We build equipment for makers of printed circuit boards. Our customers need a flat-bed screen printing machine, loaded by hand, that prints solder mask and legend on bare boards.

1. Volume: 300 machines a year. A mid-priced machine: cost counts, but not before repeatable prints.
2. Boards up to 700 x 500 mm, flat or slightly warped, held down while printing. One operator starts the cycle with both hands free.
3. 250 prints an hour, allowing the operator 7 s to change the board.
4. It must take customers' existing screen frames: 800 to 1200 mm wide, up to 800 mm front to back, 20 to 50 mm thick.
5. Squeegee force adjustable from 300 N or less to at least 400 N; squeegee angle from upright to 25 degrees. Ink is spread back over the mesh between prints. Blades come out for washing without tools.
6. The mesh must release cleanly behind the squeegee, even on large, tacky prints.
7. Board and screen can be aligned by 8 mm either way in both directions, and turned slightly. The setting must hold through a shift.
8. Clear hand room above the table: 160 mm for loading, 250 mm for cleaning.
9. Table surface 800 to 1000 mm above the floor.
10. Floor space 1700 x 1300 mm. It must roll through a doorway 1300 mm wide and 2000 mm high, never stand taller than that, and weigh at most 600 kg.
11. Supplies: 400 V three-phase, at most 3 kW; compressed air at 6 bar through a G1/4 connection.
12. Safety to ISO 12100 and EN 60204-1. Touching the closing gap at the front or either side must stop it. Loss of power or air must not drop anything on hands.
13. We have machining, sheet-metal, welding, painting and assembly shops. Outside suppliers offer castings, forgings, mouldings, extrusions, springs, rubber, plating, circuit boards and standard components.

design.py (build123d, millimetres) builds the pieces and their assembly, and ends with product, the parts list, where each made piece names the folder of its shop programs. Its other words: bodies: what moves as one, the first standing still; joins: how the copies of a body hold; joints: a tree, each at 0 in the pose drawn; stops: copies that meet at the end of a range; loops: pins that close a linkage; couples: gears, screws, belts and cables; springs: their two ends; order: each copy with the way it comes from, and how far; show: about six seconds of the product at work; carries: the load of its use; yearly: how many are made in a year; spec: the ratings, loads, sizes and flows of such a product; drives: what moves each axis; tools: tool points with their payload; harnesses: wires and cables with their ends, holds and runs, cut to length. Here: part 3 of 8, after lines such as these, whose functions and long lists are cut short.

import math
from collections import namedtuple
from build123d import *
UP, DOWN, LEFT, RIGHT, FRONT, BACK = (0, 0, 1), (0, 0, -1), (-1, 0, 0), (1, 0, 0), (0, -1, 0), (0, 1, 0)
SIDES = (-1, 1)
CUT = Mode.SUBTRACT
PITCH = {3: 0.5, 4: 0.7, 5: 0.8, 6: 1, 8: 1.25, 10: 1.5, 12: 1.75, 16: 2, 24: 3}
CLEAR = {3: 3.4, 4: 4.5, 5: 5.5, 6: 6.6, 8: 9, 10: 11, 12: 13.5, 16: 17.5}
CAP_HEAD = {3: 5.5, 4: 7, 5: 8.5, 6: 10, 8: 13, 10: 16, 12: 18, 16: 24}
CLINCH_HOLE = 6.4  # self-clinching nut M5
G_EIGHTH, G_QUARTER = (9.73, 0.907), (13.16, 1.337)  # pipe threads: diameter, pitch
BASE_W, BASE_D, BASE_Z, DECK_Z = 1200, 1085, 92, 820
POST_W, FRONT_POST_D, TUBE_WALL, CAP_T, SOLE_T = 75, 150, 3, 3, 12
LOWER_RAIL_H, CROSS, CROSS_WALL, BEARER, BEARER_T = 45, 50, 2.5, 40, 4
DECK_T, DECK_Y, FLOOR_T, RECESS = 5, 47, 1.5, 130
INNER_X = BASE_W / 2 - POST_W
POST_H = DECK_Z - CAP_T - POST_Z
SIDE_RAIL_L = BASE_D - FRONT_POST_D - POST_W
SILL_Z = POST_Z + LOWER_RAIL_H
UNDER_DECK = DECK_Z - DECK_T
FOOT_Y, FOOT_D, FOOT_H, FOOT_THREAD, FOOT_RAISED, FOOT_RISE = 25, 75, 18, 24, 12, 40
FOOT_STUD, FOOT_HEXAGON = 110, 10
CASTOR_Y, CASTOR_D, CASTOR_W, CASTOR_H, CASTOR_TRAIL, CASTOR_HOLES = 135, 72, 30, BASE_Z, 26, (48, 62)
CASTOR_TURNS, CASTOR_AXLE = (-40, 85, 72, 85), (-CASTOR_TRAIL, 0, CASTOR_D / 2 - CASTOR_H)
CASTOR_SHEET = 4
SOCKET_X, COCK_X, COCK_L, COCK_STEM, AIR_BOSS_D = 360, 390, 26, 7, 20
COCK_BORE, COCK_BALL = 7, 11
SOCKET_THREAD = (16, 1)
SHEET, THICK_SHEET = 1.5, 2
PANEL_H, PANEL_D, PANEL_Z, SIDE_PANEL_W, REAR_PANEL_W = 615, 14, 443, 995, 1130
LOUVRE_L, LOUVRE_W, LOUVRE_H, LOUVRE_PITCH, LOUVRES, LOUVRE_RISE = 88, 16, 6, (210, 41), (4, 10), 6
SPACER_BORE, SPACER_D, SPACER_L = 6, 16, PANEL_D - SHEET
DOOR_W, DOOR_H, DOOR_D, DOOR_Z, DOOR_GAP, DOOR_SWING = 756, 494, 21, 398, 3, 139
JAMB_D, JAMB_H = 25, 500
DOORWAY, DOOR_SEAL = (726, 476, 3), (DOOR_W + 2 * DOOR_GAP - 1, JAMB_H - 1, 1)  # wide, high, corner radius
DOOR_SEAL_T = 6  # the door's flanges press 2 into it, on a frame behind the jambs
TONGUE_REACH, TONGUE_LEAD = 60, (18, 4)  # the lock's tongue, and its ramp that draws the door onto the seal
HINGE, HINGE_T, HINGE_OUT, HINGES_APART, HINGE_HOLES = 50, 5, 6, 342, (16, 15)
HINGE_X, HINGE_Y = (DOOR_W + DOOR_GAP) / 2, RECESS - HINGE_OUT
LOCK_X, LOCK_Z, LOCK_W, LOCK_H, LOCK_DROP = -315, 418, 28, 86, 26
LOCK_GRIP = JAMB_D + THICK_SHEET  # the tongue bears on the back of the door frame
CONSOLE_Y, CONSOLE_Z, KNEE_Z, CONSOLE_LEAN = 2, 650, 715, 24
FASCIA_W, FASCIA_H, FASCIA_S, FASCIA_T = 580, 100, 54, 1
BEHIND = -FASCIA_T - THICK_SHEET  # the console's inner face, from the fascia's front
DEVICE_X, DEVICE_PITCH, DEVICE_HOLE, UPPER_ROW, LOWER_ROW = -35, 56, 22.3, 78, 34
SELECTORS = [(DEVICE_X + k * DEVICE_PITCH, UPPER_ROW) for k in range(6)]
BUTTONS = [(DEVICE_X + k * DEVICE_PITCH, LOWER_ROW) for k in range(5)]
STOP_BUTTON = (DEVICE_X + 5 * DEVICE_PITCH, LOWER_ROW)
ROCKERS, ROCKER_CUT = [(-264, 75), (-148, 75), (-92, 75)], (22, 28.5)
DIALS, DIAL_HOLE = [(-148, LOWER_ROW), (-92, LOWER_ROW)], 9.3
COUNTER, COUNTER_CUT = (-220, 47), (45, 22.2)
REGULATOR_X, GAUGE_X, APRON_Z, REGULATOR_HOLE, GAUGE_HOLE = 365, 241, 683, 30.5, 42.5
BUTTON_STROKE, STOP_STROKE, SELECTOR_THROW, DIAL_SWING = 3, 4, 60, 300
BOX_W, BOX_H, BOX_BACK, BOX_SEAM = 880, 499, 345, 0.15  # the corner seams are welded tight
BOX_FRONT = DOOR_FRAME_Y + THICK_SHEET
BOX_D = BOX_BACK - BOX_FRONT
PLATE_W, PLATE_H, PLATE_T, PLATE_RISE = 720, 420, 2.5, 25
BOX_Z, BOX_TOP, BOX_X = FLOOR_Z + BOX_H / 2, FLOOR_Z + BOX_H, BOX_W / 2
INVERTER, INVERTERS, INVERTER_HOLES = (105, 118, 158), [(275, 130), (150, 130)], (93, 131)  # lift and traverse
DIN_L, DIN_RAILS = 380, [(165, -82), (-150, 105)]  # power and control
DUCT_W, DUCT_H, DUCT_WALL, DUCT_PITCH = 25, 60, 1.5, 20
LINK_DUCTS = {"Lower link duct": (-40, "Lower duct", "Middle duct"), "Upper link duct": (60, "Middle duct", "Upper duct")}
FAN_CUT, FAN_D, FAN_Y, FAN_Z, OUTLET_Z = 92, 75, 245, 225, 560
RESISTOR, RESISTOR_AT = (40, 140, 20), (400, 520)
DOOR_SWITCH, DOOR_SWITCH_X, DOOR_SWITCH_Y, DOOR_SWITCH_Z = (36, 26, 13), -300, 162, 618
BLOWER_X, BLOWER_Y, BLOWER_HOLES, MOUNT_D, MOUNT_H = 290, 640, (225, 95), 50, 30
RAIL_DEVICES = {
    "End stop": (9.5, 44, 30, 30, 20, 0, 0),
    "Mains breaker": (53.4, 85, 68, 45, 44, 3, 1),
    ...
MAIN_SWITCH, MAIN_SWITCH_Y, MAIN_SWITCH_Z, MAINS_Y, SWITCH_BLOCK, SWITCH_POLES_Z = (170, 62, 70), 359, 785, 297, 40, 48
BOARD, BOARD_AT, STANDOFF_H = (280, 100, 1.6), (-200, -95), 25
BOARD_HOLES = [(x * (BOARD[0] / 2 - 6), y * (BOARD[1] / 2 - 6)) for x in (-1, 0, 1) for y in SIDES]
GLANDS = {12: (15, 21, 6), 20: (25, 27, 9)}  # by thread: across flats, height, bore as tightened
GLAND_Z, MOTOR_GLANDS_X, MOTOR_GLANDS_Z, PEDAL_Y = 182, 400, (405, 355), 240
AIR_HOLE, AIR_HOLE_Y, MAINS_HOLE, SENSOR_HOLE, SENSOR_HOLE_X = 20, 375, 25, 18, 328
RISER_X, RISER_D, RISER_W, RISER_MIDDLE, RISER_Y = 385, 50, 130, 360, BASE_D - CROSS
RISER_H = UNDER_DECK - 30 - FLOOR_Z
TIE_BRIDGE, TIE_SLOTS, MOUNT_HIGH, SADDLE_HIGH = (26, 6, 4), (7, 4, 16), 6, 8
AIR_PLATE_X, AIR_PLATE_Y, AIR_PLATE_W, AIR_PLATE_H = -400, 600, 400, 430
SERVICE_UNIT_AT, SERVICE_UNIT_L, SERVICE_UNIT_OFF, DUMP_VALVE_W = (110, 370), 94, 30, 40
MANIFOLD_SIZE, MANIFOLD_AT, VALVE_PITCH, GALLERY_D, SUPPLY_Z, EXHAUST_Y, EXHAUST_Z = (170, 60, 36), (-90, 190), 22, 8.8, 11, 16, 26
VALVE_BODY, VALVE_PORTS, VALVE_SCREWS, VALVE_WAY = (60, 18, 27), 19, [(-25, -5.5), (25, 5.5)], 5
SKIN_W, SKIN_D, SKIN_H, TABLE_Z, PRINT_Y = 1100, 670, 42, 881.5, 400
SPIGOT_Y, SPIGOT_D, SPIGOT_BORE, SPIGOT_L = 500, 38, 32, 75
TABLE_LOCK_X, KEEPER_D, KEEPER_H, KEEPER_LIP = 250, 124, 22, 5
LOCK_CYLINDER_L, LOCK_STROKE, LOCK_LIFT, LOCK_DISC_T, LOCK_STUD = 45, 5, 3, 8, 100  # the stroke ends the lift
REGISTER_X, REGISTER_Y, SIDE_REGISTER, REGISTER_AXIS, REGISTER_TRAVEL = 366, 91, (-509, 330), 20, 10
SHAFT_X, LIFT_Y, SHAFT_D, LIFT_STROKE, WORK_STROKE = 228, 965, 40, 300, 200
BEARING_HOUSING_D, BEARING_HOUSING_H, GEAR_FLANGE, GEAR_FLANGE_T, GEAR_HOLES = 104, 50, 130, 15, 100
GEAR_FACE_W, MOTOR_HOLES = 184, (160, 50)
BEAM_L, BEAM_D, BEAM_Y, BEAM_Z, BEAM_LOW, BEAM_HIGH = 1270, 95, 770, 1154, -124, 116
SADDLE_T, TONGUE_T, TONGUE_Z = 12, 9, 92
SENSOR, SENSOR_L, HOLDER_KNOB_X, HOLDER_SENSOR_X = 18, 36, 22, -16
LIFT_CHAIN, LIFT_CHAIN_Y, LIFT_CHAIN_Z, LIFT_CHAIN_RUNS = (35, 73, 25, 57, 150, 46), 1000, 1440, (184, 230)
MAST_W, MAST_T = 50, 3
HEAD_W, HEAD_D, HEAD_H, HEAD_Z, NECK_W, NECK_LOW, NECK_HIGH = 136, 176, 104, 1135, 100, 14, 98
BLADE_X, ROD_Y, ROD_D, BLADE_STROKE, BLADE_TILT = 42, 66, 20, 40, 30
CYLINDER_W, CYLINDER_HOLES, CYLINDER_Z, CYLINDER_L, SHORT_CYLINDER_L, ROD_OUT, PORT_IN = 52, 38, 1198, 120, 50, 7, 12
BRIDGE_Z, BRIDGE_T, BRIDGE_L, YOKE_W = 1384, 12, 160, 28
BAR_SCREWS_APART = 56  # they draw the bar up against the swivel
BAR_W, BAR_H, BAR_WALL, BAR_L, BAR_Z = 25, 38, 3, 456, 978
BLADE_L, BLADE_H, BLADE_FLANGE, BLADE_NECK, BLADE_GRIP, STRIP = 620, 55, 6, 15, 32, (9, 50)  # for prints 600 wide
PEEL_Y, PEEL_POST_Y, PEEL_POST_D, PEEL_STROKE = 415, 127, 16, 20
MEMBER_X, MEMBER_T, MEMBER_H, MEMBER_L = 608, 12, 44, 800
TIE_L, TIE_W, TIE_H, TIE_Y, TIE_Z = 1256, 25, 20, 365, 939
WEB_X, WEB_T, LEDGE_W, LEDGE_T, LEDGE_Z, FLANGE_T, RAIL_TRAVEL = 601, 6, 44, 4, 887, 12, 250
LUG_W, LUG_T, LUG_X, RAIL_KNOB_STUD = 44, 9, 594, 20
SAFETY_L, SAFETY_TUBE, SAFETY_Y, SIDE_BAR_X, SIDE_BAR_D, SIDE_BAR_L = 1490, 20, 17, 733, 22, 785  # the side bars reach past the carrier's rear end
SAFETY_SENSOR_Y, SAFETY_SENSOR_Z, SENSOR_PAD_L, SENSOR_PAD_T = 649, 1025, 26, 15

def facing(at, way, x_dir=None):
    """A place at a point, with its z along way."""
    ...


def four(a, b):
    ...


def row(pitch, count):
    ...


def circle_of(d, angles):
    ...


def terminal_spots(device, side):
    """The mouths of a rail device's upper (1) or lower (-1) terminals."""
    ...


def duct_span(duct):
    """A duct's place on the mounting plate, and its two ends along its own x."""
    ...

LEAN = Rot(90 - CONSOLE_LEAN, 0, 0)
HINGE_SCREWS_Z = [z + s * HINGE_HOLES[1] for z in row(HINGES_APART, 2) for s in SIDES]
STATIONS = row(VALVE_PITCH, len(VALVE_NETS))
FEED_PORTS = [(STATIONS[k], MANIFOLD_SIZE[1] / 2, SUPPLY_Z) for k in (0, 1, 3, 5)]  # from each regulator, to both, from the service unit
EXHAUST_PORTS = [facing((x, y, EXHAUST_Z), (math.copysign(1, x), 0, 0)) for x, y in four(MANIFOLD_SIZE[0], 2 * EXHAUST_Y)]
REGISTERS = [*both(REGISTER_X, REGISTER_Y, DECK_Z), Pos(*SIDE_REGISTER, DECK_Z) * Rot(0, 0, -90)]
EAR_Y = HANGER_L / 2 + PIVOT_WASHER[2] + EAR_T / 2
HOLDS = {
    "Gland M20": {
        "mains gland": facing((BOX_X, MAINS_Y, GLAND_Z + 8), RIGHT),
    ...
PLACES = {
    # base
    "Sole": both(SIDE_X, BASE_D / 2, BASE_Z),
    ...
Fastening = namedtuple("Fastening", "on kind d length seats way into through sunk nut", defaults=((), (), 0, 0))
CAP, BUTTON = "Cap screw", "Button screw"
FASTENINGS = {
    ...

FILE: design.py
    "carriage plate": Fastening("Carriage plate", CAP, 5, 25, [*((x, 6, TONGUE_Z) for x in (-74, 74)), *((x, 6, -TONGUE_Z) for x in (-74, -32, 32, 74))], BACK, ["Saddle"], sunk=6),
    "chain mast": Fastening("Chain mast", BUTTON, 5, 12, [(x, MAST_T, -12) for x in row(28, 2)], FRONT, ["Carriage plate"]),
    "stroke flag": Fastening("Stroke flag", BUTTON, 4, 10, [(x, -THICK_SHEET, 20) for x in row(28, 2)], BACK, ["Carriage plate"]),
    "head": Fastening("Carriage plate", CAP, 8, 25, [(x, 7.5, HEAD_Z + (NECK_LOW + NECK_HIGH) / 2 - BEAM_Z + z) for x, z in four(70, 56)], FRONT, ["Head"], sunk=8.5),
    "blade cylinders": Fastening("Head", CAP, 5, 30, [(s * BLADE_X + x, y, CYLINDER_Z - HEAD_Z - 20) for s in SIDES for x, y in four(CYLINDER_HOLES, CYLINDER_HOLES)], UP, ["Blade cylinder"], sunk=43),
    "bridges": Fastening("Bridge", CAP, 6, 16, [(0, s * ROD_Y, BRIDGE_T - 6) for s in SIDES], DOWN, ["Guide rod"], sunk=6),
    "blade bars": Fastening("Blade bar", CAP, 6, 35, [(-BAR_W / 2, 0, 0)], RIGHT, through=["Swivel"], nut=BAR_W),
    "bar seats": Fastening("Blade bar", CAP, 6, 16, [(0, y, BAR_H / 2 - BAR_WALL) for y in row(BAR_SCREWS_APART, 2)], UP, ["Swivel"], sunk=BAR_H - BAR_WALL),
    "squeegee": Fastening("Squeegee holder", BUTTON, 4, 20, [(-BLADE_NECK / 2, y, 6 - BLADE_GRIP) for y in row(110, 6)], RIGHT, through=["Squeegee"], nut=BLADE_NECK),
    "short cylinders": Fastening("Short cylinder", CAP, 5, 50, [(x, y, 8 - SHORT_CYLINDER_L) for x, y in four(CYLINDER_HOLES, CYLINDER_HOLES)], UP, ["Left arm", "Right arm"], sunk=8),
    "lock cylinders": Fastening("Lock cylinder", CAP, 5, 45, [(x, y, 8 - LOCK_CYLINDER_L) for x, y in four(CYLINDER_HOLES, CYLINDER_HOLES)], UP, ["Deck"], sunk=8),
    "peel studs": Fastening("Hanger", CAP, 8, 20, [(0, 0, 8)], UP, ["Peel stud"], sunk=8),
    "pivot ears": Fastening("Left member", CAP, 6, 16, [(6.5, PRINT_Y - PEEL_Y + y, z - MEMBER_H / 2) for y, z in four(2 * EAR_Y, 24)], RIGHT, ["Pivot ear"], sunk=6.5),
    "slotted ears": Fastening("Right member", CAP, 6, 16, [(6.5, PEEL_Y - PRINT_Y + y, z - MEMBER_H / 2) for y, z in four(2 * EAR_Y, 24)], RIGHT, ["Slotted ear"], sunk=6.5),
    "tie bars": Fastening("Tie bar", CAP, 6, 25, [(s * (MEMBER_X + MEMBER_T / 2), 0, TIE_H - 7) for s in SIDES], DOWN, ["Left member", "Right member"], sunk=7),
    "rail stops": Fastening("Tie bar", CAP, 5, 10, [(s * (LUG_X - LUG_W / 2 - RAIL_TRAVEL - CAP_HEAD[5] / 2), 0, TIE_H) for s in SIDES], DOWN, ["Tie bar"]),
    **{f"{lug.lower()}s": Fastening(lug, CAP, 6, 20, [(0, y, TIE_H + LUG_T - 8) for y in (-24, -42)], DOWN, ["Clamp rail"], sunk=8) for lug in ("Rail lug", "Mirrored rail lug")},
    "safety tube": Fastening("Safety tube", BUTTON, 6, 35, [(s * SIDE_BAR_X, -SAFETY_TUBE / 2, 0) for s in SIDES], BACK, ["Side bar"]),
    "safety sensors": Fastening("Sensor pad", CAP, 3, 40, [(-6, y, SENSOR_PAD_T + SENSOR) for y in row(10.5, 2)], DOWN, ["Left arm", "Right arm"], ["Safety sensor"]),
}

SCREWS = {}  # for each fastening and each copy of its piece: the names of its screws, and of its nuts


def new_copy(piece, place):
    PLACES.setdefault(piece, []).append(place)
    return f"{piece}-{len(PLACES[piece])}"


def screw_places(fastening, unit):
    return [unit * facing(seat, tuple(-v for v in fastening.way)) for seat in fastening.seats]


for key, f in FASTENINGS.items():
    for number, unit in enumerate(PLACES[f.on], 1):
        SCREWS[key, number] = (
            [new_copy(f"{f.kind} M{f.d}x{f.length}", place) for place in screw_places(f, unit)],
            [new_copy(f"Nut M{f.d}", place * facing((0, 0, -f.nut), DOWN)) for place in screw_places(f, unit) if f.nut],
        )


# Features that many pieces share


def across(size):
    return -size / 2, size / 2


def block(xs, ys, zs, mode=Mode.ADD):
    """A box between these limits."""
    with Locations((min(xs), min(ys), min(zs))):
        Box(*(abs(b - a) for a, b in (xs, ys, zs)), align=Align.MIN, mode=mode)


def boss(d, length, *starts, way=UP, mode=Mode.ADD):
    """Cylinders that run from these points along way."""
    with Locations(*[facing(at, way) for at in starts or [(0, 0, 0)]]):
        Cylinder(d / 2, length, align=(Align.CENTER, Align.CENTER, Align.MIN), mode=mode)


def bore(d, depth, *starts, way=UP):
    boss(d, depth, *starts, way=way, mode=CUT)


def outline(plane, corners):
    """A sketch through corners (u, v), or (u, v, radius) where they are rounded."""
    with BuildSketch(plane) as sketch:
        with BuildLine():
            Polyline(*[c[:2] for c in corners], close=True)
        make_face()
        for u, v, radius in [c for c in corners if len(c) > 2]:
            fillet(sketch.vertices().sort_by_distance((u, v, 0))[0], radius)
    return sketch.sketch


def mirrored(half):
    """The corners of an outline that is symmetric in u, from those of its right half."""
    return [*half, *((-u, *rest) for u, *rest in reversed(half))]


def rounded(w, h, radius, plane=Plane.XY, wall=0):
    """A sketch of a rounded rectangle, or of a box section with this wall."""
    with BuildSketch(plane) as sketch:
        RectangleRounded(w, h, radius)
        if wall and radius > wall:
            RectangleRounded(w - 2 * wall, h - 2 * wall, radius - wall, mode=CUT)
        elif wall:
            Rectangle(w - 2 * wall, h - 2 * wall, mode=CUT)
    return sketch.sketch


def hexagon(flats, z):
    with BuildSketch(Plane.XY.offset(z)) as sketch:
        RegularPolygon(flats / 2, 6, major_radius=False)
    return sketch.sketch


def folded(plane, path, t):
    """The section of a bent sheet: one face follows path, the metal lies to its left, and the inside radius is t."""
    points = [Vector(*p) for p in path]
    ways = [(b - a).normalized() for a, b in zip(points, points[1:])]
    near, far = [], []
    for p, a, b in zip(points, [ways[0], *ways], [*ways, ways[-1]]):
        q = p + Vector(-a.Y - b.Y, a.X + b.X) * (t / (1 + a.dot(b)))
        turn = a.cross(b).Z
        radii = [(), ()] if abs(turn) < 1e-9 else [(2 * t,), (t,)] if turn > 0 else [(t,), (2 * t,)]
        near.append((p.X, p.Y, *radii[0]))
        far.append((q.X, q.Y, *radii[1]))
    return outline(plane, near + far[::-1])


def turned(*corners):
    """A body of revolution about z, through corners (diameter, z)."""
    revolve(outline(Plane.XZ, [(d / 2, *rest) for d, *rest in corners]), Axis.Z)


def spanner_flats(flats, start, end):
    """Two flats on a rod that stands along z."""
    for s in SIDES:
        block(across(2 * flats), (s * flats / 2, s * flats), (start, end), CUT)


def stud_end(size, tip, shoulder):
    """Corners of a turned stud, coarse d or (d, pitch), from the axis at its tip over chamfer, thread and relief to its shoulder."""
    d, pitch = size if isinstance(size, tuple) else (size, PITCH[size])
    s, root = math.copysign(pitch, shoulder - tip), d - 1.6 * pitch
    return [(0, tip), (root, tip), (d, tip + 0.8 * s), (d, shoulder - 2 * s), (root, shoulder - 2 * s), (root, shoulder)]


def pan(w, h, depth):
    """A sheet with its face on z = 0 and four flanges folded down; the corners are relieved."""
    for plane, wide, long in ((Plane.XZ, w, h), (Plane.YZ, h, w)):
        extrude(folded(plane, mirrored([(wide / 2, -depth), (wide / 2, 0)]), SHEET), amount=long / 2 - 2 * SHEET, both=True)


def louvres():
    """A field of louvres in the face z = 0, open downward."""
    with BuildPart(mode=Mode.PRIVATE) as hood:
        extrude(outline(Plane.YZ, [(-LOUVRE_W / 2, 0), (LOUVRE_W / 2, 0), (-LOUVRE_W / 2, LOUVRE_H)]), amount=LOUVRE_L / 2, both=True)
        extrude(outline(Plane.XZ, mirrored([(LOUVRE_L / 2, 0), (LOUVRE_L / 2 - LOUVRE_H, LOUVRE_H)])), amount=LOUVRE_W, both=True, mode=Mode.INTERSECT)
    for z, mode in ((0, Mode.ADD), (-SHEET, CUT)):
        with Locations((0, LOUVRE_RISE, z)), GridLocations(*LOUVRE_PITCH, *LOUVRES):
            add(hood.part, mode=mode)


def screws_in(piece, room):
    """Each fastening and screw place, in the piece's coordinates, whose shank passes through this bounding box of it."""
    found = {}
    for key, f in FASTENINGS.items():
        if piece in (f.on, *f.into, *f.through):
            for place in (copy.inverse() * p for copy in PLACES[piece] for unit in PLACES[f.on] for p in screw_places(f, unit)):
                shank = [(place * Pos(0, 0, -0.25 - k / 2)).position for k in range(2 * f.length)]
                if any(all(low < v < high for low, v, high in zip(room.min, p, room.max)) for p in shank):
                    found.setdefault(key, {})[tuple(round(v, 2) for v in place.position)] = place
    return [(FASTENINGS[key], list(places.values())) for key, places in found.items()]


def screw_holes(builder, piece):
    """The piece's clearance holes, counterbores and tapped holes; these go three pitches past the screw, or through if only a skin would stay."""
    below, above = (Align.CENTER, Align.CENTER, Align.MAX), (Align.CENTER, Align.CENTER, Align.MIN)
    for f, places in screws_in(piece, builder.part.bounding_box()):
        with Locations(*places):
            if piece in f.into:
                depth, skin = f.length + 3 * PITCH[f.d], 0.3 * f.d
                blind = builder.part.is_inside((places[0] * Pos(0, 0, -depth - skin)).position)
                Cylinder(f.d / 2, depth if blind else depth + skin, align=below, mode=CUT)
            else:
                Cylinder(CLEAR[f.d] / 2, f.length, align=below, mode=CUT)
                if f.sunk and piece == f.on:
                    Cylinder((CAP_HEAD[f.d] + 1) / 2, f.sunk, align=above, mode=CUT)


def within(piece, *places):
    """Places of the machine, in a piece's own coordinates."""
    return [PLACES[piece][0].inverse() * place for place in places]


def wall_holes(piece, d, *places):
    """Holes for glands and grommets, through the wall on which they stand."""
    with Locations(*within(piece, *places)):
        Cylinder(d / 2, 2 * DECK_T, mode=CUT)


def tie_bridges(piece):
    """Bridges for cable ties, lanced from the sheet."""
    long, wide, high = TIE_BRIDGE
    with BuildPart(mode=Mode.PRIVATE) as hump:
        extrude(outline(Plane.XZ, mirrored([(long / 2, 0), (long / 2 - high, high)])), amount=wide / 2, both=True)
    for z, mode in ((0, Mode.ADD), (-SHEET, CUT)):
        with Locations(*within(piece, *HOLDS[piece].values())), Locations((0, 0, z)):
            add(hump.part, mode=mode)


def tie_slots(piece):
    """Pairs of slots for a cable tie."""
    with Locations(*within(piece, *HOLDS[piece].values())), GridLocations(1, TIE_SLOTS[2], 1, 2):
        Box(*TIE_SLOTS[:2], 2 * MAST_T, mode=CUT)


def gland_boss(at, way, thread=20):
    """The cable gland that a motor's or switch's own box comes with."""
    flats, high, clear = GLANDS[thread]
    boss(flats, high - 5, at, way=way)
    with Locations(facing(at, way)):
        bore(clear, high, (0, 0, -4))


# Base frame


def make_sole():
    with BuildPart() as sole:
        block(across(POST_W), across(BASE_D), (0, SOLE_T))
        bore(FOOT_THREAD, SOLE_T, *[(0, y, 0) for y in across(BASE_D - 2 * FOOT_Y)])
        screw_holes(sole, "Sole")
    return sole.part


def post(piece, depth):
    with BuildPart() as tube:
        extrude(rounded(POST_W, depth, 1.5 * TUBE_WALL, wall=TUBE_WALL), amount=POST_H)
        screw_holes(tube, piece)
    return tube.part


def make_front_post():
    return post("Front post", FRONT_POST_D)


def make_right_front_post():
    return post("Right front post", FRONT_POST_D)


def make_rear_post():
    return post("Rear post", POST_W)


def make_right_rear_post():
    return post("Right rear post", POST_W)


def post_cap(depth):
    with BuildPart() as cap:
        extrude(rounded(POST_W, depth, 1.5 * TUBE_WALL), amount=CAP_T)
    return cap.part


def make_front_cap():
    return post_cap(FRONT_POST_D)


def make_rear_cap():
    return post_cap(POST_W)


def side_rail(piece, height):
    with BuildPart() as tube:
        extrude(rounded(POST_W, height, 1.5 * TUBE_WALL, Plane.XZ, TUBE_WALL), amount=SIDE_RAIL_L / 2, both=True)
        if piece == "Right top rail":
            wall_holes(piece, MAINS_HOLE, *PLACES["Mains grommet"])
        screw_holes(tube, piece)
    return tube.part


def make_top_rail():
    return side_rail("Top rail", POST_W)


def make_right_top_rail():
    return side_rail("Right top rail", POST_W)


def make_lower_rail():
    return side_rail("Lower rail", LOWER_RAIL_H)


def cross_tube(piece, holes=()):
    """A tube from side frame to side frame; holes (diameter, x, way) go through its front or its back wall."""
    with BuildPart() as tube:
        extrude(rounded(CROSS, CROSS, 1.5 * CROSS_WALL, Plane.YZ, CROSS_WALL), amount=INNER_X, both=True)
        for d, x, way in holes:
            bore(d, CROSS, (x, 0, 0), way=way)
        screw_holes(tube, piece)
    return tube.part


def make_front_sill():
    return cross_tube("Front sill", [(SOCKET_THREAD[0], SOCKET_X, FRONT), (18, SOCKET_X, BACK), (AIR_BOSS_D, COCK_X, FRONT), (AIR_BOSS_D, COCK_X, BACK)])


def make_air_boss():
    with BuildPart() as union:
        boss(AIR_BOSS_D - 0.2, CROSS, way=DOWN)
        chamfer(union.edges().filter_by(GeomType.CIRCLE), 0.5)
        bore(8, CROSS, way=DOWN)
        bore(G_QUARTER[0], 13, (0, 0, 0), (0, 0, 13 - CROSS), way=DOWN)
    return union.part


def make_door_header():
    return cross_tube("Door header")

def make_blower_bearer():
    with BuildPart() as angle:
        extrude(outline(Plane.YZ, [(0, 0), (BEARER, 0), (BEARER, BEARER_T), (BEARER_T, BEARER_T), (BEARER_T, BEARER), (0, BEARER)]), amount=INNER_X, both=True)
        bore(CLEAR[10], BEARER_T, *[(BLOWER_X + x, 0, BEARER / 2) for x in across(BLOWER_HOLES[0])], way=BACK)
    return angle.part


def make_cross_tube():
    return cross_tube("Cross tube")


def make_floor():
    with BuildPart() as floor:
        block(across(2 * INNER_X - 1), (BOX_FRONT, BASE_D), (0, FLOOR_T))
        bore(CLEAR[10], FLOOR_T, *[(BLOWER_X + x, BLOWER_Y + y, 0) for x, y in four(*BLOWER_HOLES)])
        wall_holes("Floor", AIR_HOLE, *PLACES["Air grommet"])
        bore(30, FLOOR_T, (SOCKET_X, PEDAL_Y, 0))  # room for the pedal gland's nut
        screw_holes(floor, "Floor")
        tie_bridges("Floor")
    return floor.part


def make_deck():
    with BuildPart() as deck:
        block(across(2 * INNER_X), (DECK_Y, BASE_D), (-DECK_T, 0))
        extrude(rounded(GEAR_FACE_W + 4, GEAR_FLANGE + 4, 12, Plane((0, LIFT_Y, 0))), amount=-DECK_T, mode=CUT)  # the gear motor seats on the column's foot
        bore(SPIGOT_D + 4 * REGISTER_TRAVEL, DECK_T, (0, SPIGOT_Y, 0), way=DOWN)
        bore(20, DECK_T, *[(s * TABLE_LOCK_X, PRINT_Y, 0) for s in SIDES], way=DOWN)
        bore(RISER_D, DECK_T, (RISER_X, LIFT_CHAIN_Y, 0), way=DOWN)
        bore(SENSOR_HOLE, DECK_T, (SENSOR_HOLE_X, LIFT_CHAIN_Y, 0), way=DOWN)
        screw_holes(deck, "Deck")
    return deck.part


def jamb(hinged):
    edge = DOOR_W / 2 + DOOR_GAP - INNER_X
    with BuildPart() as sheet:
        extrude(folded(Plane.XY, [(edge, JAMB_D), (edge, 0), (0, 0)], THICK_SHEET), amount=JAMB_H / 2, both=True)
        if hinged:
            bore(CLINCH_HOLE, THICK_SHEET, *[(HINGE_X + HINGE_HOLES[0] - INNER_X, 0, DOOR_Z + z - SILL_Z - JAMB_H / 2) for z in HINGE_SCREWS_Z], way=BACK)
    return sheet.part


def make_lock_jamb():
    return jamb(hinged=False)


def make_hinge_jamb():
    return jamb(hinged=True)


def make_levelling_foot():
    with BuildPart() as foot:
        turned((0, 0), (FOOT_D, 0, 3), (FOOT_D, FOOT_H - 6, 7), (34, FOOT_H), (0, FOOT_H))
    return foot.part


def make_foot_stud():
    with BuildPart() as stud:
        boss(FOOT_THREAD, FOOT_STUD, (0, 0, FOOT_H))
        chamfer(stud.edges().sort_by(Axis.Z)[-1], 2)
        extrude(hexagon(27, FOOT_H), amount=FOOT_HEXAGON)
    return stud.part


def make_castor_plate():
    with BuildPart() as plate:
        extrude(rounded(CASTOR_HOLES[0] + 18, CASTOR_HOLES[1] + 18, 7), amount=-CASTOR_SHEET)
        boss(48, 9, way=DOWN)  # ball race
        screw_holes(plate, "Castor plate")
    return plate.part


def make_castor_fork():
    axle, gap = CASTOR_AXLE[2], CASTOR_W + 4
    with BuildPart() as fork:
        extrude(outline(Plane.XZ, [(24, -9), (24, -20), (8 - CASTOR_TRAIL, axle - 12, 10), (-14 - CASTOR_TRAIL, axle - 12, 10), (-24, -24), (-24, -9)]), amount=gap / 2 + CASTOR_SHEET, both=True)
        block(across(2 * CASTOR_D), across(gap), (-13, -CASTOR_H), CUT)
        boss(54, 4, (0, 0, -9), way=DOWN)
        boss(10, gap + 14, (-CASTOR_TRAIL, -gap / 2 - 7, axle), way=BACK)
        for s in SIDES:  # thread guards
            boss(0.66 * CASTOR_D, 4.9, (-CASTOR_TRAIL, s * gap / 2, axle), way=(0, -s, 0))
    return fork.part


def make_castor_wheel():
    hub = (-CASTOR_TRAIL, -CASTOR_W / 2, CASTOR_AXLE[2])
    with BuildPart() as wheel:
        boss(CASTOR_D, CASTOR_W, hub, way=BACK)
        fillet(wheel.edges().filter_by(GeomType.CIRCLE), 5)
        for s in SIDES:
            bore(0.72 * CASTOR_D, 3, (hub[0], s * CASTOR_W / 2, hub[2]), way=(0, -s, 0))
        bore(10.1, CASTOR_W, hub, way=BACK)
    return wheel.part


def make_pedal_socket():
    with BuildPart() as socket:
        turned((0, -10), (16, -10), (16, 0), (23, 0), (23, 3), (18, 3), (18, 13), (13, 13), (13, 3), (0, 3))
        boss(2, 7, *[(x, y, 3) for x, y in circle_of(7.6, (90, 210, 330))])
    return socket.part


def make_air_cock():
    with BuildPart() as cock:
        extrude(hexagon(18, 0), amount=COCK_L)
        boss(G_QUARTER[0], 9, way=DOWN)
        bore(G_QUARTER[0], 13, (0, 0, COCK_L), way=DOWN)  # G1/4 port for the shop's air
        bore(COCK_BORE, 35, (0, 0, -9))
        with Locations((0, 0, COCK_STEM)):
            Sphere(COCK_BALL / 2 + 0.02, mode=CUT)
        bore(6.05, 9, (0, 0, COCK_STEM), way=BACK)
    return cock.part


def make_air_cock_lever():
    with BuildPart() as lever:
        with Locations((0, 0, COCK_STEM)):
            Sphere(COCK_BALL / 2)
        boss(6, 17, (0, 0, COCK_STEM), way=BACK)
        bore(COCK_BORE, COCK_L)
        boss(10, 7, (0, 10, COCK_STEM), way=BACK)
        block(across(7), (13, 17), (COCK_STEM, 32))
    return lever.part


def make_air_plug():
    with BuildPart() as plug:
        turned((0, -9), (G_QUARTER[0], -9), (G_QUARTER[0], 0), (12, 0), (12, 12), (9, 13), (9, 16), (12, 17), (12, 19), (10, 21), (10, 26), (0, 26))
        extrude(hexagon(17, 0), amount=6)
        Hole(3.5)
    return plug.part


# Panels and door


def louvred_panel(piece, width):
    with BuildPart() as panel:
        pan(width, PANEL_H, PANEL_D)
        screw_holes(panel, piece)
        louvres()
    return panel.part


def make_side_panel():
    return louvred_panel("Side panel", SIDE_PANEL_W)


def make_rear_panel():
    return louvred_panel("Rear panel", REAR_PANEL_W)


def sleeve(inside, outside, length):
    with BuildPart() as ring:
        turned((inside, 0), (outside, 0), (outside, length), (inside, length))
    return ring.part


def make_spacer():
    return sleeve(SPACER_BORE, SPACER_D, SPACER_L)


def make_door():
    with BuildPart() as door:
        pan(DOOR_W, DOOR_H, DOOR_D)
        bore(19.2, SHEET, (LOCK_X, LOCK_Z - DOOR_Z, 0), way=DOWN)
        bore(CLINCH_HOLE, SHEET, *[(HINGE_X - HINGE_HOLES[0], z, 0) for z in HINGE_SCREWS_Z], way=DOWN)
    return door.part


def make_door_frame():
    with BuildPart() as frame:
        block(across(BOX_W), (-JAMB_H / 2, BOX_TOP - SILL_Z - JAMB_H / 2), (-THICK_SHEET, 0))
        extrude(rounded(*DOORWAY), amount=-THICK_SHEET, mode=CUT)
    return frame.part


def make_door_seal():
    with BuildPart() as seal:  # closed-cell EPDM, self-adhesive
        extrude(rounded(*DOOR_SEAL), amount=DOOR_SEAL_T)
        extrude(rounded(*DOORWAY), amount=DOOR_SEAL_T, mode=CUT)
    return seal.part


def make_hinge_nut():
    with BuildPart() as nut:
        turned((5, -0.9), (CLINCH_HOLE, -0.9), (CLINCH_HOLE, 0), (8.7, 0), (8.7, 2), (5, 2))
    return nut.part


def make_hinge_frame_leaf():
    with BuildPart() as leaf:
        block((0, HINGE / 2), (HINGE_OUT - HINGE_T, HINGE_OUT), across(HINGE))
        boss(11, HINGE, (0, 0, -HINGE / 2))
        block(across(20), across(20), across(HINGE / 3 + 0.2), CUT)
        boss(5, HINGE, (0, 0, -HINGE / 2))  # pin
        screw_holes(leaf, "Hinge frame leaf")
    return leaf.part


def make_hinge_door_leaf():
    with BuildPart() as leaf:
        block((-HINGE / 2, -6.5), (HINGE_OUT - HINGE_T, HINGE_OUT), across(HINGE))
        block((-8, 0), (HINGE_OUT - HINGE_T, HINGE_OUT - 1), across(HINGE / 3))
        boss(11, HINGE / 3, (0, 0, -HINGE / 6))
        bore(5.1, HINGE, (0, 0, -HINGE / 2))
        screw_holes(leaf, "Hinge door leaf")
    return leaf.part


def make_lock_case():
    with BuildPart() as case:
        extrude(rounded(LOCK_W, LOCK_H, 4, Plane((0, -LOCK_DROP, 0))), amount=5)
        boss(19, 16, way=DOWN)
        bore(12.1, 30, (0, 0, -20))
    return case.part


def make_lock_button():
    with BuildPart() as button:
        extrude(rounded(18, 22, 3, Plane((0, -2 * LOCK_DROP, 5))), amount=3)
    return button.part


def make_lock_nut():
    with BuildPart() as nut:
        extrude(hexagon(24, -SHEET), amount=-5)
        bore(19, 10, way=DOWN)
    return nut.part


def make_lock_handle():
    with BuildPart() as handle:
        extrude(rounded(18, 48, 4, Plane((0, -12, 5.1))), amount=4)
        boss(12, LOCK_GRIP + 5.1, (0, 0, 5.1), way=DOWN)
        block(across(8), across(8), (-LOCK_GRIP, -LOCK_GRIP - 2.8))  # square that drives the tongue
        screw_holes(handle, "Lock handle")
    return handle.part


def make_lock_tongue():
    with BuildPart() as tongue:
        extrude(folded(Plane.XZ, [(10, 0), (-TONGUE_REACH, 0), (-TONGUE_REACH - TONGUE_LEAD[0], -TONGUE_LEAD[1])], 3), amount=10, both=True)
        block(across(8.1), across(8.1), (-3, 0), CUT)
    return tongue.part


# Console


def device_holes(slope, play):
    with Locations(slope):
        for d, spots in ((DEVICE_HOLE, [*SELECTORS, *BUTTONS, STOP_BUTTON]), (DIAL_HOLE, DIALS)):
            with Locations(*spots):
                Cylinder(d / 2, 6, mode=CUT)
        for cut, spots in ((ROCKER_CUT, ROCKERS), (COUNTER_CUT, [COUNTER])):
            with Locations(*spots):
                Box(cut[0] + play, cut[1] + play, 6, mode=CUT)


def make_console():
    top, low = UNDER_DECK - KNEE_Z, CONSOLE_Z - KNEE_Z
    brow = top * math.tan(math.radians(CONSOLE_LEAN))
    with BuildPart() as console:
        extrude(folded(Plane.YZ, [(brow + 30, top), (brow, top), (0, 0), (0, low), (RECESS + CROSS - 10, low)], THICK_SHEET), amount=INNER_X - 0.5, both=True)
        device_holes(LEAN, 0)
        for d, x in ((REGULATOR_HOLE, REGULATOR_X), (GAUGE_HOLE, GAUGE_X)):
            bore(d, THICK_SHEET, *[(s * x, 0, APRON_Z - KNEE_Z) for s in SIDES], way=BACK)
        guide_screws = [place for unit in REGISTERS[:2] for place in screw_places(FASTENINGS["register guides"], unit)[::2]]
        bore(8, THICK_SHEET, *[(*tuple(place.position)[:2], top) for place in within("Console", *guide_screws)], way=DOWN)  # room for their tips
        screw_holes(console, "Console")
    return console.part


def make_fascia():
    with BuildPart() as fascia:
        extrude(rounded(FASCIA_W, FASCIA_H, 3, Plane((0, FASCIA_S, 0))), amount=FASCIA_T)
        device_holes(Pos(), 1.5)
        screw_holes(fascia, "Fascia")
    return fascia.part


def bezel(height, well, depth):
    """The front ring and threaded barrel of a 22 mm device, with the well that its head moves in."""
    with BuildPart() as ring:
        turned((0, -14), (22, -14), (22, 0), (29.5, 0), (29.5, height, 1.5), (0, height))
        bore(well, depth, (0, 0, height), way=DOWN)
    return ring.part


def make_selector_bezel():
    return bezel(13, 16.1, 12)


def make_selector_handle():
    with BuildPart() as handle:
        turned((0, 1), (16, 1), (16, 13), (22, 13), (22, 16), (0, 16))
        extrude(rounded(7, 25, 3, Plane.XY.offset(16).rotated((0, 0, -SELECTOR_THROW / 2))), amount=9)
    return handle.part


def make_button_bezel():
    return bezel(12, 25.1, 7 + BUTTON_STROKE)


def make_button_cap():
    with BuildPart() as cap:
        turned((0, 5), (25, 5), (25, 17, 2), (0, 17))
    return cap.part


def make_emergency_stop_collar():
    return bezel(11, 18.1, 10 + STOP_STROKE)


def make_emergency_stop_head():
    with BuildPart() as head:
        turned((0, 1), (18, 1), (18, 20), (38, 21), (38, 31, 4), (16, 34), (0, 34))
    return head.part


def contact_block(wide):
    with BuildPart() as contacts:
        boss(29, 13, (0, 0, BEHIND), way=DOWN)
        block(across(wide), across(38), (BEHIND - 13, -45))
        bore(22, 12, (0, 0, BEHIND), way=DOWN)
    return contacts.part


def make_contact_block():
    return contact_block(22)


def make_stop_contact_block():
    return contact_block(30)


def snap_case(cut, rim, depth):
    """A panel device with a rim in front and two barbs behind the console."""
    with BuildPart() as case:
        extrude(rounded(cut[0] + 4, cut[1] + 4, 1.5), amount=rim)
        block(across(cut[0] - 0.2), across(cut[1] - 0.2), (0, -depth))
        extrude(outline(Plane.YZ, mirrored([(cut[1] / 2 + 0.5, BEHIND), (cut[1] / 2 - 0.5, BEHIND - 6)])), amount=4, both=True)
        for s in SIDES:  # the barbs stand on arms that give
            block(across(cut[0]), (s * (cut[1] / 2 - 1.3), s * (cut[1] / 2 - 2.5)), (0, -depth), CUT)
    return case.part


def make_rocker_case():
    return snap_case(ROCKER_CUT, 2, 20)


def make_rocker():
    with BuildPart() as rocker:
        extrude(outline(Plane.YZ, [(-13, 2), (13, 2), (13, 8), (0, 4.5), (-13, 4)]), amount=9.5, both=True)
    return rocker.part


def make_counter():
    return snap_case(COUNTER_CUT, 4, 50)


def make_counter_window():
    with BuildPart() as window:
        block(across(36), (-3, 9), (4, 4.5))
    return window.part


def make_potentiometer():
    with BuildPart() as pot:
        turned((0, -16), (24, -16), (24, BEHIND), (9, BEHIND), (9, 4), (6.05, 4), (6.05, -8), (0, -8))
    return pot.part


def make_potentiometer_shaft():
    with BuildPart() as shaft:
        boss(6, 23, (0, 0, -8))
    return shaft.part


def make_potentiometer_nut():
    with BuildPart() as nut:
        extrude(hexagon(12, 0), amount=2)
        bore(9, 2)
    return nut.part


def make_speed_knob():
    with BuildPart() as knob:
        turned((16, 1), (30, 1), (30, 3), (22, 6), (20, 18, 1.5), (0, 18), (0, 15), (5.975, 15), (5.975, 4.5), (16, 4.5))
    return knob.part


def make_regulator():
    with BuildPart() as regulator:
        turned((0, -THICK_SHEET), (30, -THICK_SHEET), (30, 12), (28, 12), (26, 44, 3), (0, 44))
        with PolarLocations(14.5, 12):  # grip flutes
            bore(3, 26, (0, 0, 18))
        extrude(rounded(40, 40, 5, Plane.XY.offset(-THICK_SHEET)), amount=-44)
        for s in SIDES:
            bore(G_QUARTER[0], 12, (s * 20, 0, -28), way=(-s, 0, 0))
        bore(G_EIGHTH[0], 8, (0, 0, -46))  # gauge port
    return regulator.part


def make_regulator_ring():
    with BuildPart() as ring:
        turned((30, 0), (41, 0), (41, 8, 1.5), (30, 8))
    return ring.part


def make_gauge_case():
    with BuildPart() as case:
        turned((0, -36), (G_EIGHTH[0], -36), (G_EIGHTH[0], -24), (42, -24), (42, 0), (54, 0), (52, 8, 1.5), (45, 8), (45, 4), (2, 4), (2, 7), (0, 7))
    return case.part


def make_gauge_dial():
    with BuildPart() as dial:
        turned((3, 4), (44.8, 4), (44.8, 5), (3, 5))
        with Locations((0, 0, 5)), PolarLocations(18, 11, -45, 270, endpoint=True):
            Box(4, 0.8, 0.6, mode=CUT)
    return dial.part


def make_gauge_pointer():
    with BuildPart() as pointer:
        boss(4, 0.4, (0, 0, 6))
        extrude(outline(Plane.XY.offset(6).rotated((0, 0, 135)), mirrored([(1.2, -7), (0.4, 18)])), amount=0.4)
        bore(1.992, 7)
    return pointer.part


def make_gauge_ring():
    with BuildPart() as ring:
        turned((42, -THICK_SHEET), (49, -THICK_SHEET), (49, -10), (42, -10))
    return ring.part


# Electrics, air and vacuum


def make_electrical_box():
    with BuildPart() as box:
        pan(BOX_W, BOX_H, BOX_D)
        for s in SIDES:  # beyond the bends the walls meet corner to corner, for an outside weld
            block((s * BOX_X, s * (BOX_X - SHEET)), across(BOX_H - 2 * (SHEET + BOX_SEAM)), (-BOX_D, -2.5 * SHEET))
            block(across(BOX_W - 2 * (SHEET + BOX_SEAM)), (s * BOX_H / 2, s * (BOX_H / 2 - SHEET)), (-BOX_D, -2.5 * SHEET))
        for thread in GLANDS:
            wall_holes("Electrical box", thread + 0.2, *PLACES[f"Gland M{thread}"])
        with Locations(*within("Electrical box", *PLACES["Filter fan"], *PLACES["Outlet filter"])):
            Box(FAN_CUT, FAN_CUT, 4 * SHEET, mode=CUT)
        screw_holes(box, "Electrical box")
    return box.part


def make_mounting_plate():
    with BuildPart() as plate:
        extrude(rounded(PLATE_W, PLATE_H, 5, Plane((0, PLATE_RISE, 0))), amount=-PLATE_T)
        bore(3, PLATE_T, *[(BOARD_AT[0] + x, BOARD_AT[1] + y, 0) for x, y in BOARD_HOLES], way=DOWN)
        screw_holes(plate, "Mounting plate")
    return plate.part


def make_inverter():
    (w, h, depth), sink = INVERTER, 55
    with BuildPart() as inverter:
        block(across(w), across(h + 25), (0, 3))
        extrude(rounded(w, h, 3), amount=depth)
        for x in row(w / 8, 7):  # air ways of the heat sink
            block((x - 3.5, x + 3.5), across(h), (5, sink - 4), CUT)
        block(across(50), (25, 38), (depth - 1, depth), CUT)  # display
        screw_holes(inverter, "Inverter")
    return inverter.part


def make_din_rail():
    with BuildPart() as rail:  # top-hat rail 35 x 7.5
        extrude(outline(Plane.YZ, mirrored([(13.5, 0), (13.5, 6.5), (17.5, 6.5), (17.5, 7.5), (12.5, 7.5), (12.5, 1)])), amount=DIN_L / 2, both=True)
        screw_holes(rail, "DIN rail")
    return rail.part


def rail_device(name):
    """A case whose lips take the flanges of a 35 x 7.5 rail, with a row of terminals above and below."""
    w, h, depth, nose, shoulder, poles, _ = RAIL_DEVICES[name]
    face = 7.5
    half = [(17.55, face), (17.55, 6.45), (16, 6.45), (16, 2), (h / 2, 2), (h / 2, face + shoulder), (nose / 2, face + shoulder), (nose / 2, face + depth)]
    with BuildPart() as case:
        extrude(outline(Plane.YZ, mirrored(half)), amount=w / 2, both=True)
        for s in SIDES if poles else ():
            bore(3.5, 7, *terminal_spots(name, s), way=(0, -s, 0))
    return case.part


def make_end_stop():
    return rail_device("End stop")


def make_mains_breaker():
    return rail_device("Mains breaker")


def make_blower_breaker():
    return rail_device("Blower breaker")


def make_contactor():
    return rail_device("Contactor")


def make_control_breaker():
    return rail_device("Control breaker")


def make_power_supply():
    return rail_device("Power supply")


def make_safety_relay():
    return rail_device("Safety relay")


def make_controller():
    return rail_device("Controller")


def make_input_module():
    return rail_device("Input module")


def make_terminal_strip():
    return rail_device("Terminal strip")


def make_link_block():
    return rail_device("Link block")


def make_earth_block():
    return rail_device("Earth block")


def wiring_duct(name):
    """A channel with slotted walls; its fingers are broken out where another duct meets it."""
    (start, end), side, inner = duct_span(name)[1], DUCT_W / 2, DUCT_W / 2 - DUCT_WALL
    top = DUCT_H - DUCT_WALL
    hook = [(side, top - 7), (side - 1.5, top - 5), (side - 1.5, top - 2), (side - 1, top - 2), (side - 1, top), (inner - 1.5, top), (inner - 1.5, top - 6), (inner, top - 8)]
    slots = [x for x in range(-20 * DUCT_PITCH, 20 * DUCT_PITCH, DUCT_PITCH) if start + 8 < x < end - 8]
    with BuildPart() as duct:
        extrude(outline(Plane.YZ.offset(start), mirrored([(side, 0), *hook, (inner, DUCT_WALL)])), amount=end - start, dir=RIGHT)
        with Locations(*[(x, 0, 8 + DUCT_H / 2) for x in slots]):
            Box(DUCT_PITCH / 2, DUCT_W, DUCT_H, mode=CUT)
        for x, *ducts in LINK_DUCTS.values():
            if name in ducts:
                block((x - DUCT_W / 2, x + DUCT_W / 2), (0, DUCT_W if name == ducts[0] else -DUCT_W), (4, DUCT_H), CUT)
        screw_holes(duct, name)
    return duct.part


def duct_cover(name):
    (start, end), side, under = duct_span(name)[1], DUCT_W / 2, DUCT_H - DUCT_WALL
    lip = [(side, DUCT_H), (side, under - 4), (side - 1, under - 4), (side - 1.5, under - 2.5), (side - 1.5, under - 2), (side - 1, under - 2), (side - 1, under)]
    with BuildPart() as cover:
        extrude(outline(Plane.YZ.offset(start), mirrored(lip)), amount=end - start, dir=RIGHT)
    return cover.part


def make_lower_duct():
    return wiring_duct("Lower duct")


def make_lower_duct_cover():
    return duct_cover("Lower duct")


def make_middle_duct():
    return wiring_duct("Middle duct")


def make_middle_duct_cover():
    return duct_cover("Middle duct")


def make_upper_duct():
    return wiring_duct("Upper duct")


def make_upper_duct_cover():
    return duct_cover("Upper duct")


def make_lower_link_duct():
    return wiring_duct("Lower link duct")


def make_lower_link_duct_cover():
    return duct_cover("Lower link duct")


def make_upper_link_duct():
    return wiring_duct("Upper link duct")


def make_upper_link_duct_cover():
    return duct_cover("Upper link duct")


def make_standoff():
    with BuildPart() as standoff:
        extrude(hexagon(5.5, 0), amount=STANDOFF_H)
        boss(3, 6, way=DOWN)
        bore(3, 7, (0, 0, STANDOFF_H), way=DOWN)
    return standoff.part


def make_relay_board():
    with BuildPart() as board:
        extrude(rounded(*BOARD[:2], 2), amount=BOARD[2])
        bore(3.2, BOARD[2], *[(x, y, 0) for x, y in BOARD_HOLES])
    return board.part


def make_brake_resistor():
    wide, long, high = RESISTOR
    with BuildPart() as resistor:
        block(across(wide), across(long + 26), (0, 2))
        extrude(outline(Plane.XZ, mirrored([(wide / 2, 0), (wide / 2 - 3, high, 2)])), amount=long / 2, both=True)
        screw_holes(resistor, "Brake resistor")
    return resistor.part


def filter_grille(fan):
    """Louvres in a frame that snaps into a square cut-out."""
    neck = FAN_CUT - 0.4
    with BuildPart() as grille:
        extrude(rounded(116.5, 116.5, 5), amount=16)
        extrude(rounded(neck, neck, 2, wall=1.5), amount=-12)
        for s in SIDES:  # barbs
            extrude(outline(Plane.YZ, [(s * (neck / 2 - 1), -SHEET), (s * (FAN_CUT / 2 + 0.5), -SHEET), (s * (neck / 2 - 1), -11)]), amount=8, both=True)
        with GridLocations(1, 11, 1, 7):
            Box(76, 6, 32, mode=CUT)
        if fan:
            extrude(rounded(neck, neck, 2, Plane.XY.offset(-12)), amount=-2)
            boss(FAN_D, 38, (0, 0, -12), way=DOWN)
            bore(FAN_D - 4, 50, way=DOWN)
            boss(34, 25, (0, 0, -50))  # motor
            with Locations((0, 0, -49)), GridLocations(1, 7, 1, 9):  # finger guard
                Box(FAN_D, 2, 2)
            with BuildSketch(Plane.XY.offset(-50)):
                Circle(FAN_D)
                Circle(FAN_D / 2, mode=CUT)
            extrude(amount=2, mode=CUT)
    return grille.part


def make_filter_fan():
    return filter_grille(fan=True)


def make_outlet_filter():
    return filter_grille(fan=False)


def make_switch_bracket():
    with BuildPart() as bracket:
        extrude(folded(Plane.YZ, [(42, 0), (0, 0), (0, -44)], PLATE_T), amount=20, both=True)
        screw_holes(bracket, "Switch bracket")
    return bracket.part


def make_door_switch():
    with BuildPart() as switch:
        extrude(rounded(*DOOR_SWITCH[:2], 2), amount=DOOR_SWITCH[2])
        screw_holes(switch, "Door switch")
    return switch.part


def make_door_magnet():
    with BuildPart() as magnet:
        extrude(rounded(*DOOR_SWITCH[:2], 2), amount=DOOR_SWITCH[2])
    return magnet.part


def make_gland(thread):
    flats, high, clear = GLANDS[thread]
    with BuildPart() as gland:
        turned((0, -8), (thread, -8), (thread, high - 14), (flats - 1, high - 14), (flats - 1, high, 3.5), (0, high))
        extrude(hexagon(flats, 0), amount=5)
        extrude(hexagon(flats, high - 13), amount=8)  # dome nut
        Hole(clear / 2)
    return gland.part


def make_gland_nut(thread):
    with BuildPart() as nut:
        extrude(hexagon(GLANDS[thread][0] + 2, -SHEET), amount=-5)
        bore(thread, 8, way=DOWN)
    return nut.part


def grommet(hole, clear, wall):
    with BuildPart() as ring:
        turned((clear, 2), (hole + 5, 2, 1), (hole + 5, 0), (hole, 0), (hole, -wall), (hole + 4, -wall), (hole + 4, -wall - 2, 1), (clear, -wall - 2))
    return ring.part


def make_mains_grommet():
    return grommet(MAINS_HOLE, 19, TUBE_WALL)


def make_air_grommet():
    return grommet(AIR_HOLE, 15, FLOOR_T)


def make_deck_grommet():
    return grommet(RISER_D, 42, DECK_T)


def make_cable_riser():
    with BuildPart() as riser:
        extrude(folded(Plane.YZ, [(-32, 0), (SHEET, 0), (SHEET, RISER_H)], SHEET), amount=RISER_W / 2, both=True)
        screw_holes(riser, "Cable riser")
        tie_bridges("Cable riser")
    return riser.part


def make_tie_mount():
    with BuildPart() as mount:
        extrude(rounded(28, 28, 2), amount=2)
        block(across(12), across(12), (2, MOUNT_HIGH))
        block(across(5.5), across(12), (2, 4), CUT)
    return mount.part


def make_tie_saddle():
    with BuildPart() as saddle:
        extrude(rounded(22, 16, 2), amount=SADDLE_HIGH)
        bore(8.5, SADDLE_HIGH, (0, 0, 3))
        block(across(5.5), across(16), (5.3, 6.8), CUT)
        bore(CLEAR[4], 3)
    return saddle.part


def make_earth_stud():
    with BuildPart() as stud:  # its bare flange is the ring terminal's seat
        turned((0, 0), (14, 0), (14, 1), (6, 1), (6, 12), (0, 12))
    return stud.part


def make_earth_nut():
    return make_nut(6)


def make_main_switch_case():
    long, wide, high = MAIN_SWITCH
    with BuildPart() as case:
        extrude(rounded(long, wide, 6), amount=high)
        extrude(rounded(long + 24, 14, 5), amount=4)
        for s in SIDES:  # wiring room before and behind the switch
            block((s * SWITCH_BLOCK / 2, s * (long / 2 - 3)), across(wide - 6), (3, high - 3), CUT)
        bore(MAINS_HOLE + 7, 3, (MAINS_Y - MAIN_SWITCH_Y, 0, 0))
        gland_boss((long / 2, 0, SWITCH_POLES_Z), RIGHT)
        bore(12.1, 15, (0, 0, high), way=DOWN)
        screw_holes(case, "Main switch case")
    return case.part


def make_main_switch_handle():
    with BuildPart() as handle:
        boss(46, 8, (0, 0, MAIN_SWITCH[2]))
        boss(12, 15, (0, 0, MAIN_SWITCH[2]), way=DOWN)
        extrude(rounded(52, 11, 4, Plane.XY.offset(MAIN_SWITCH[2] + 8)), amount=16)
        bore(7, 11, (16, -5.5, MAIN_SWITCH[2] + 16), way=BACK)  # for a padlock
    return handle.part


def make_air_plate():
    with BuildPart() as plate:
        extrude(folded(Plane.YZ, [(AIR_PLATE_H, 0), (0, 0), (0, -50)], PLATE_T), amount=AIR_PLATE_W / 2, both=True)
        screw_holes(plate, "Air plate")
    return plate.part


def make_air_service_unit():
    body = 40
    middles = [(x, 0, SERVICE_UNIT_OFF) for x in across(SERVICE_UNIT_L - body)]
    with BuildPart() as unit:
        with Locations(*middles):
            Box(body, body, body)
        block(across(SERVICE_UNIT_L - 2 * body), across(30), (0, SERVICE_UNIT_OFF + 15))
        block(across(SERVICE_UNIT_L - 2 * body), across(62), (0, 3))  # wall bracket
        boss(32, 88, *middles, way=FRONT)  # bowls
        boss(28, 68, middles[1], way=BACK)  # pressure knob
        boss(14, 38, middles[0], way=BACK)  # sight dome
        boss(38, 43, middles[1])  # gauge
        for s in SIDES:
            bore(G_QUARTER[0], 11, (s * SERVICE_UNIT_L / 2, 0, SERVICE_UNIT_OFF), way=(-s, 0, 0))
        screw_holes(unit, "Air service unit")
    return unit.part


def make_dump_valve():
    w = DUMP_VALVE_W
    with BuildPart() as valve:
        block(across(w), across(w), (0, w))
        boss(G_QUARTER[0], 9, way=DOWN)
        block(across(30), (-w / 2, -58), (9, w - 9))  # coil and plug
        boss(16, 28, (w / 2, 0, w / 2), way=RIGHT)  # silencer
        bore(G_QUARTER[0], 11, (0, 0, w), way=DOWN)
        bore(8, w + 9, (0, 0, -9))
    return valve.part


def make_valve_manifold():
    """Line pressure feeds the four front stations; each blade's station has a feed of its own."""
    long, wide, high = MANIFOLD_SIZE
    with BuildPart() as manifold:
        block(across(long), across(wide), (0, high))
        bore(GALLERY_D, long, *[(-long / 2, y, EXHAUST_Z) for y in across(2 * EXHAUST_Y)], way=RIGHT)
        bore(GALLERY_D, long / 2 - STATIONS[2] + 3, (long / 2, 0, SUPPLY_Z), way=LEFT)
        with Locations(*EXHAUST_PORTS, facing((long / 2, 0, SUPPLY_Z), RIGHT)):
            bore(G_EIGHTH[0], 9, way=DOWN)
        bore(6, wide / 2 + 3, *FEED_PORTS, way=FRONT)
        bore(G_QUARTER[0], 12, *FEED_PORTS, way=FRONT)
        for y, z in ((-EXHAUST_Y, EXHAUST_Z), (0, SUPPLY_Z), (EXHAUST_Y, EXHAUST_Z)):
            bore(VALVE_WAY, high - z, *[(x, y, z) for x in STATIONS])
        screw_holes(manifold, "Valve manifold")
    return manifold.part


def make_manifold_plug():
    with BuildPart() as plug:  # DIN 908
        turned((0, -7), (G_EIGHTH[0], -7), (G_EIGHTH[0], 0), (14, 0), (14, 3), (0, 3))
        extrude(hexagon(5, 3), amount=-5, mode=CUT)
    return plug.part


def make_solenoid_valve():
    long, thick, tall = VALVE_BODY
    with BuildPart() as valve:
        block(across(long), across(thick), (0, tall))
        block((-long / 2 - 5, long / 2 + 38), across(thick - 1), (0.5, tall - 0.5))  # end cap, pilot and coil
        block((long / 2 + 16, long / 2 + 34), across(thick - 2), (tall - 1, 52))  # plug
        boss(12, 8, (long / 2 + 38, 0, tall / 2), way=RIGHT)
        bore(G_EIGHTH[0], 8, *[(x, 0, tall) for x in across(VALVE_PORTS)], way=DOWN)
        bore(VALVE_WAY, 8, *[(x, 0, 0) for x in row(EXHAUST_Y, 3)])
        screw_holes(valve, "Solenoid valve")
    return valve.part


def make_silencer():
    with BuildPart() as silencer:
        turned((0, -6), (G_EIGHTH[0], -6), (G_EIGHTH[0], 4), (7, 17), (0, 17))
        extrude(hexagon(12, 0), amount=4)
    return silencer.part


def make_air_fitting():
    with BuildPart() as fitting:
        turned((0, -9), (G_QUARTER[0], -9), (G_QUARTER[0], 17), (0, 17))
        extrude(hexagon(14, 0), amount=9)
        bore(8, 17)
        Hole(3)
    return fitting.part


def make_supply_tee():
    with BuildPart() as tee:
        turned((0, -9), (G_QUARTER[0], -9), (G_QUARTER[0], 40), (0, 40))
        extrude(hexagon(14, 0), amount=7)
        boss(13, 23, (0, 0, 17), way=RIGHT)
        bore(8, 23, (0, 0, 17), way=RIGHT)
        bore(8, 28, (0, 0, 12))
        Hole(3)
    return tee.part


def make_hose_fitting():
    with BuildPart() as fitting:
        turned((0, -6), (G_EIGHTH[0], -6), (G_EIGHTH[0], 0), (11, 0), (11, 17), (0, 17))
        extrude(hexagon(12, 0), amount=9)
        bore(6, 15, (0, 0, 2))
        Hole(2)
    return fitting.part


def make_gauge_fitting():
    with BuildPart() as fitting:
        extrude(hexagon(14, 0), amount=12)
        boss(12, 26)
        bore(G_EIGHTH[0], 8.5)
        bore(6, 26)
    return fitting.part
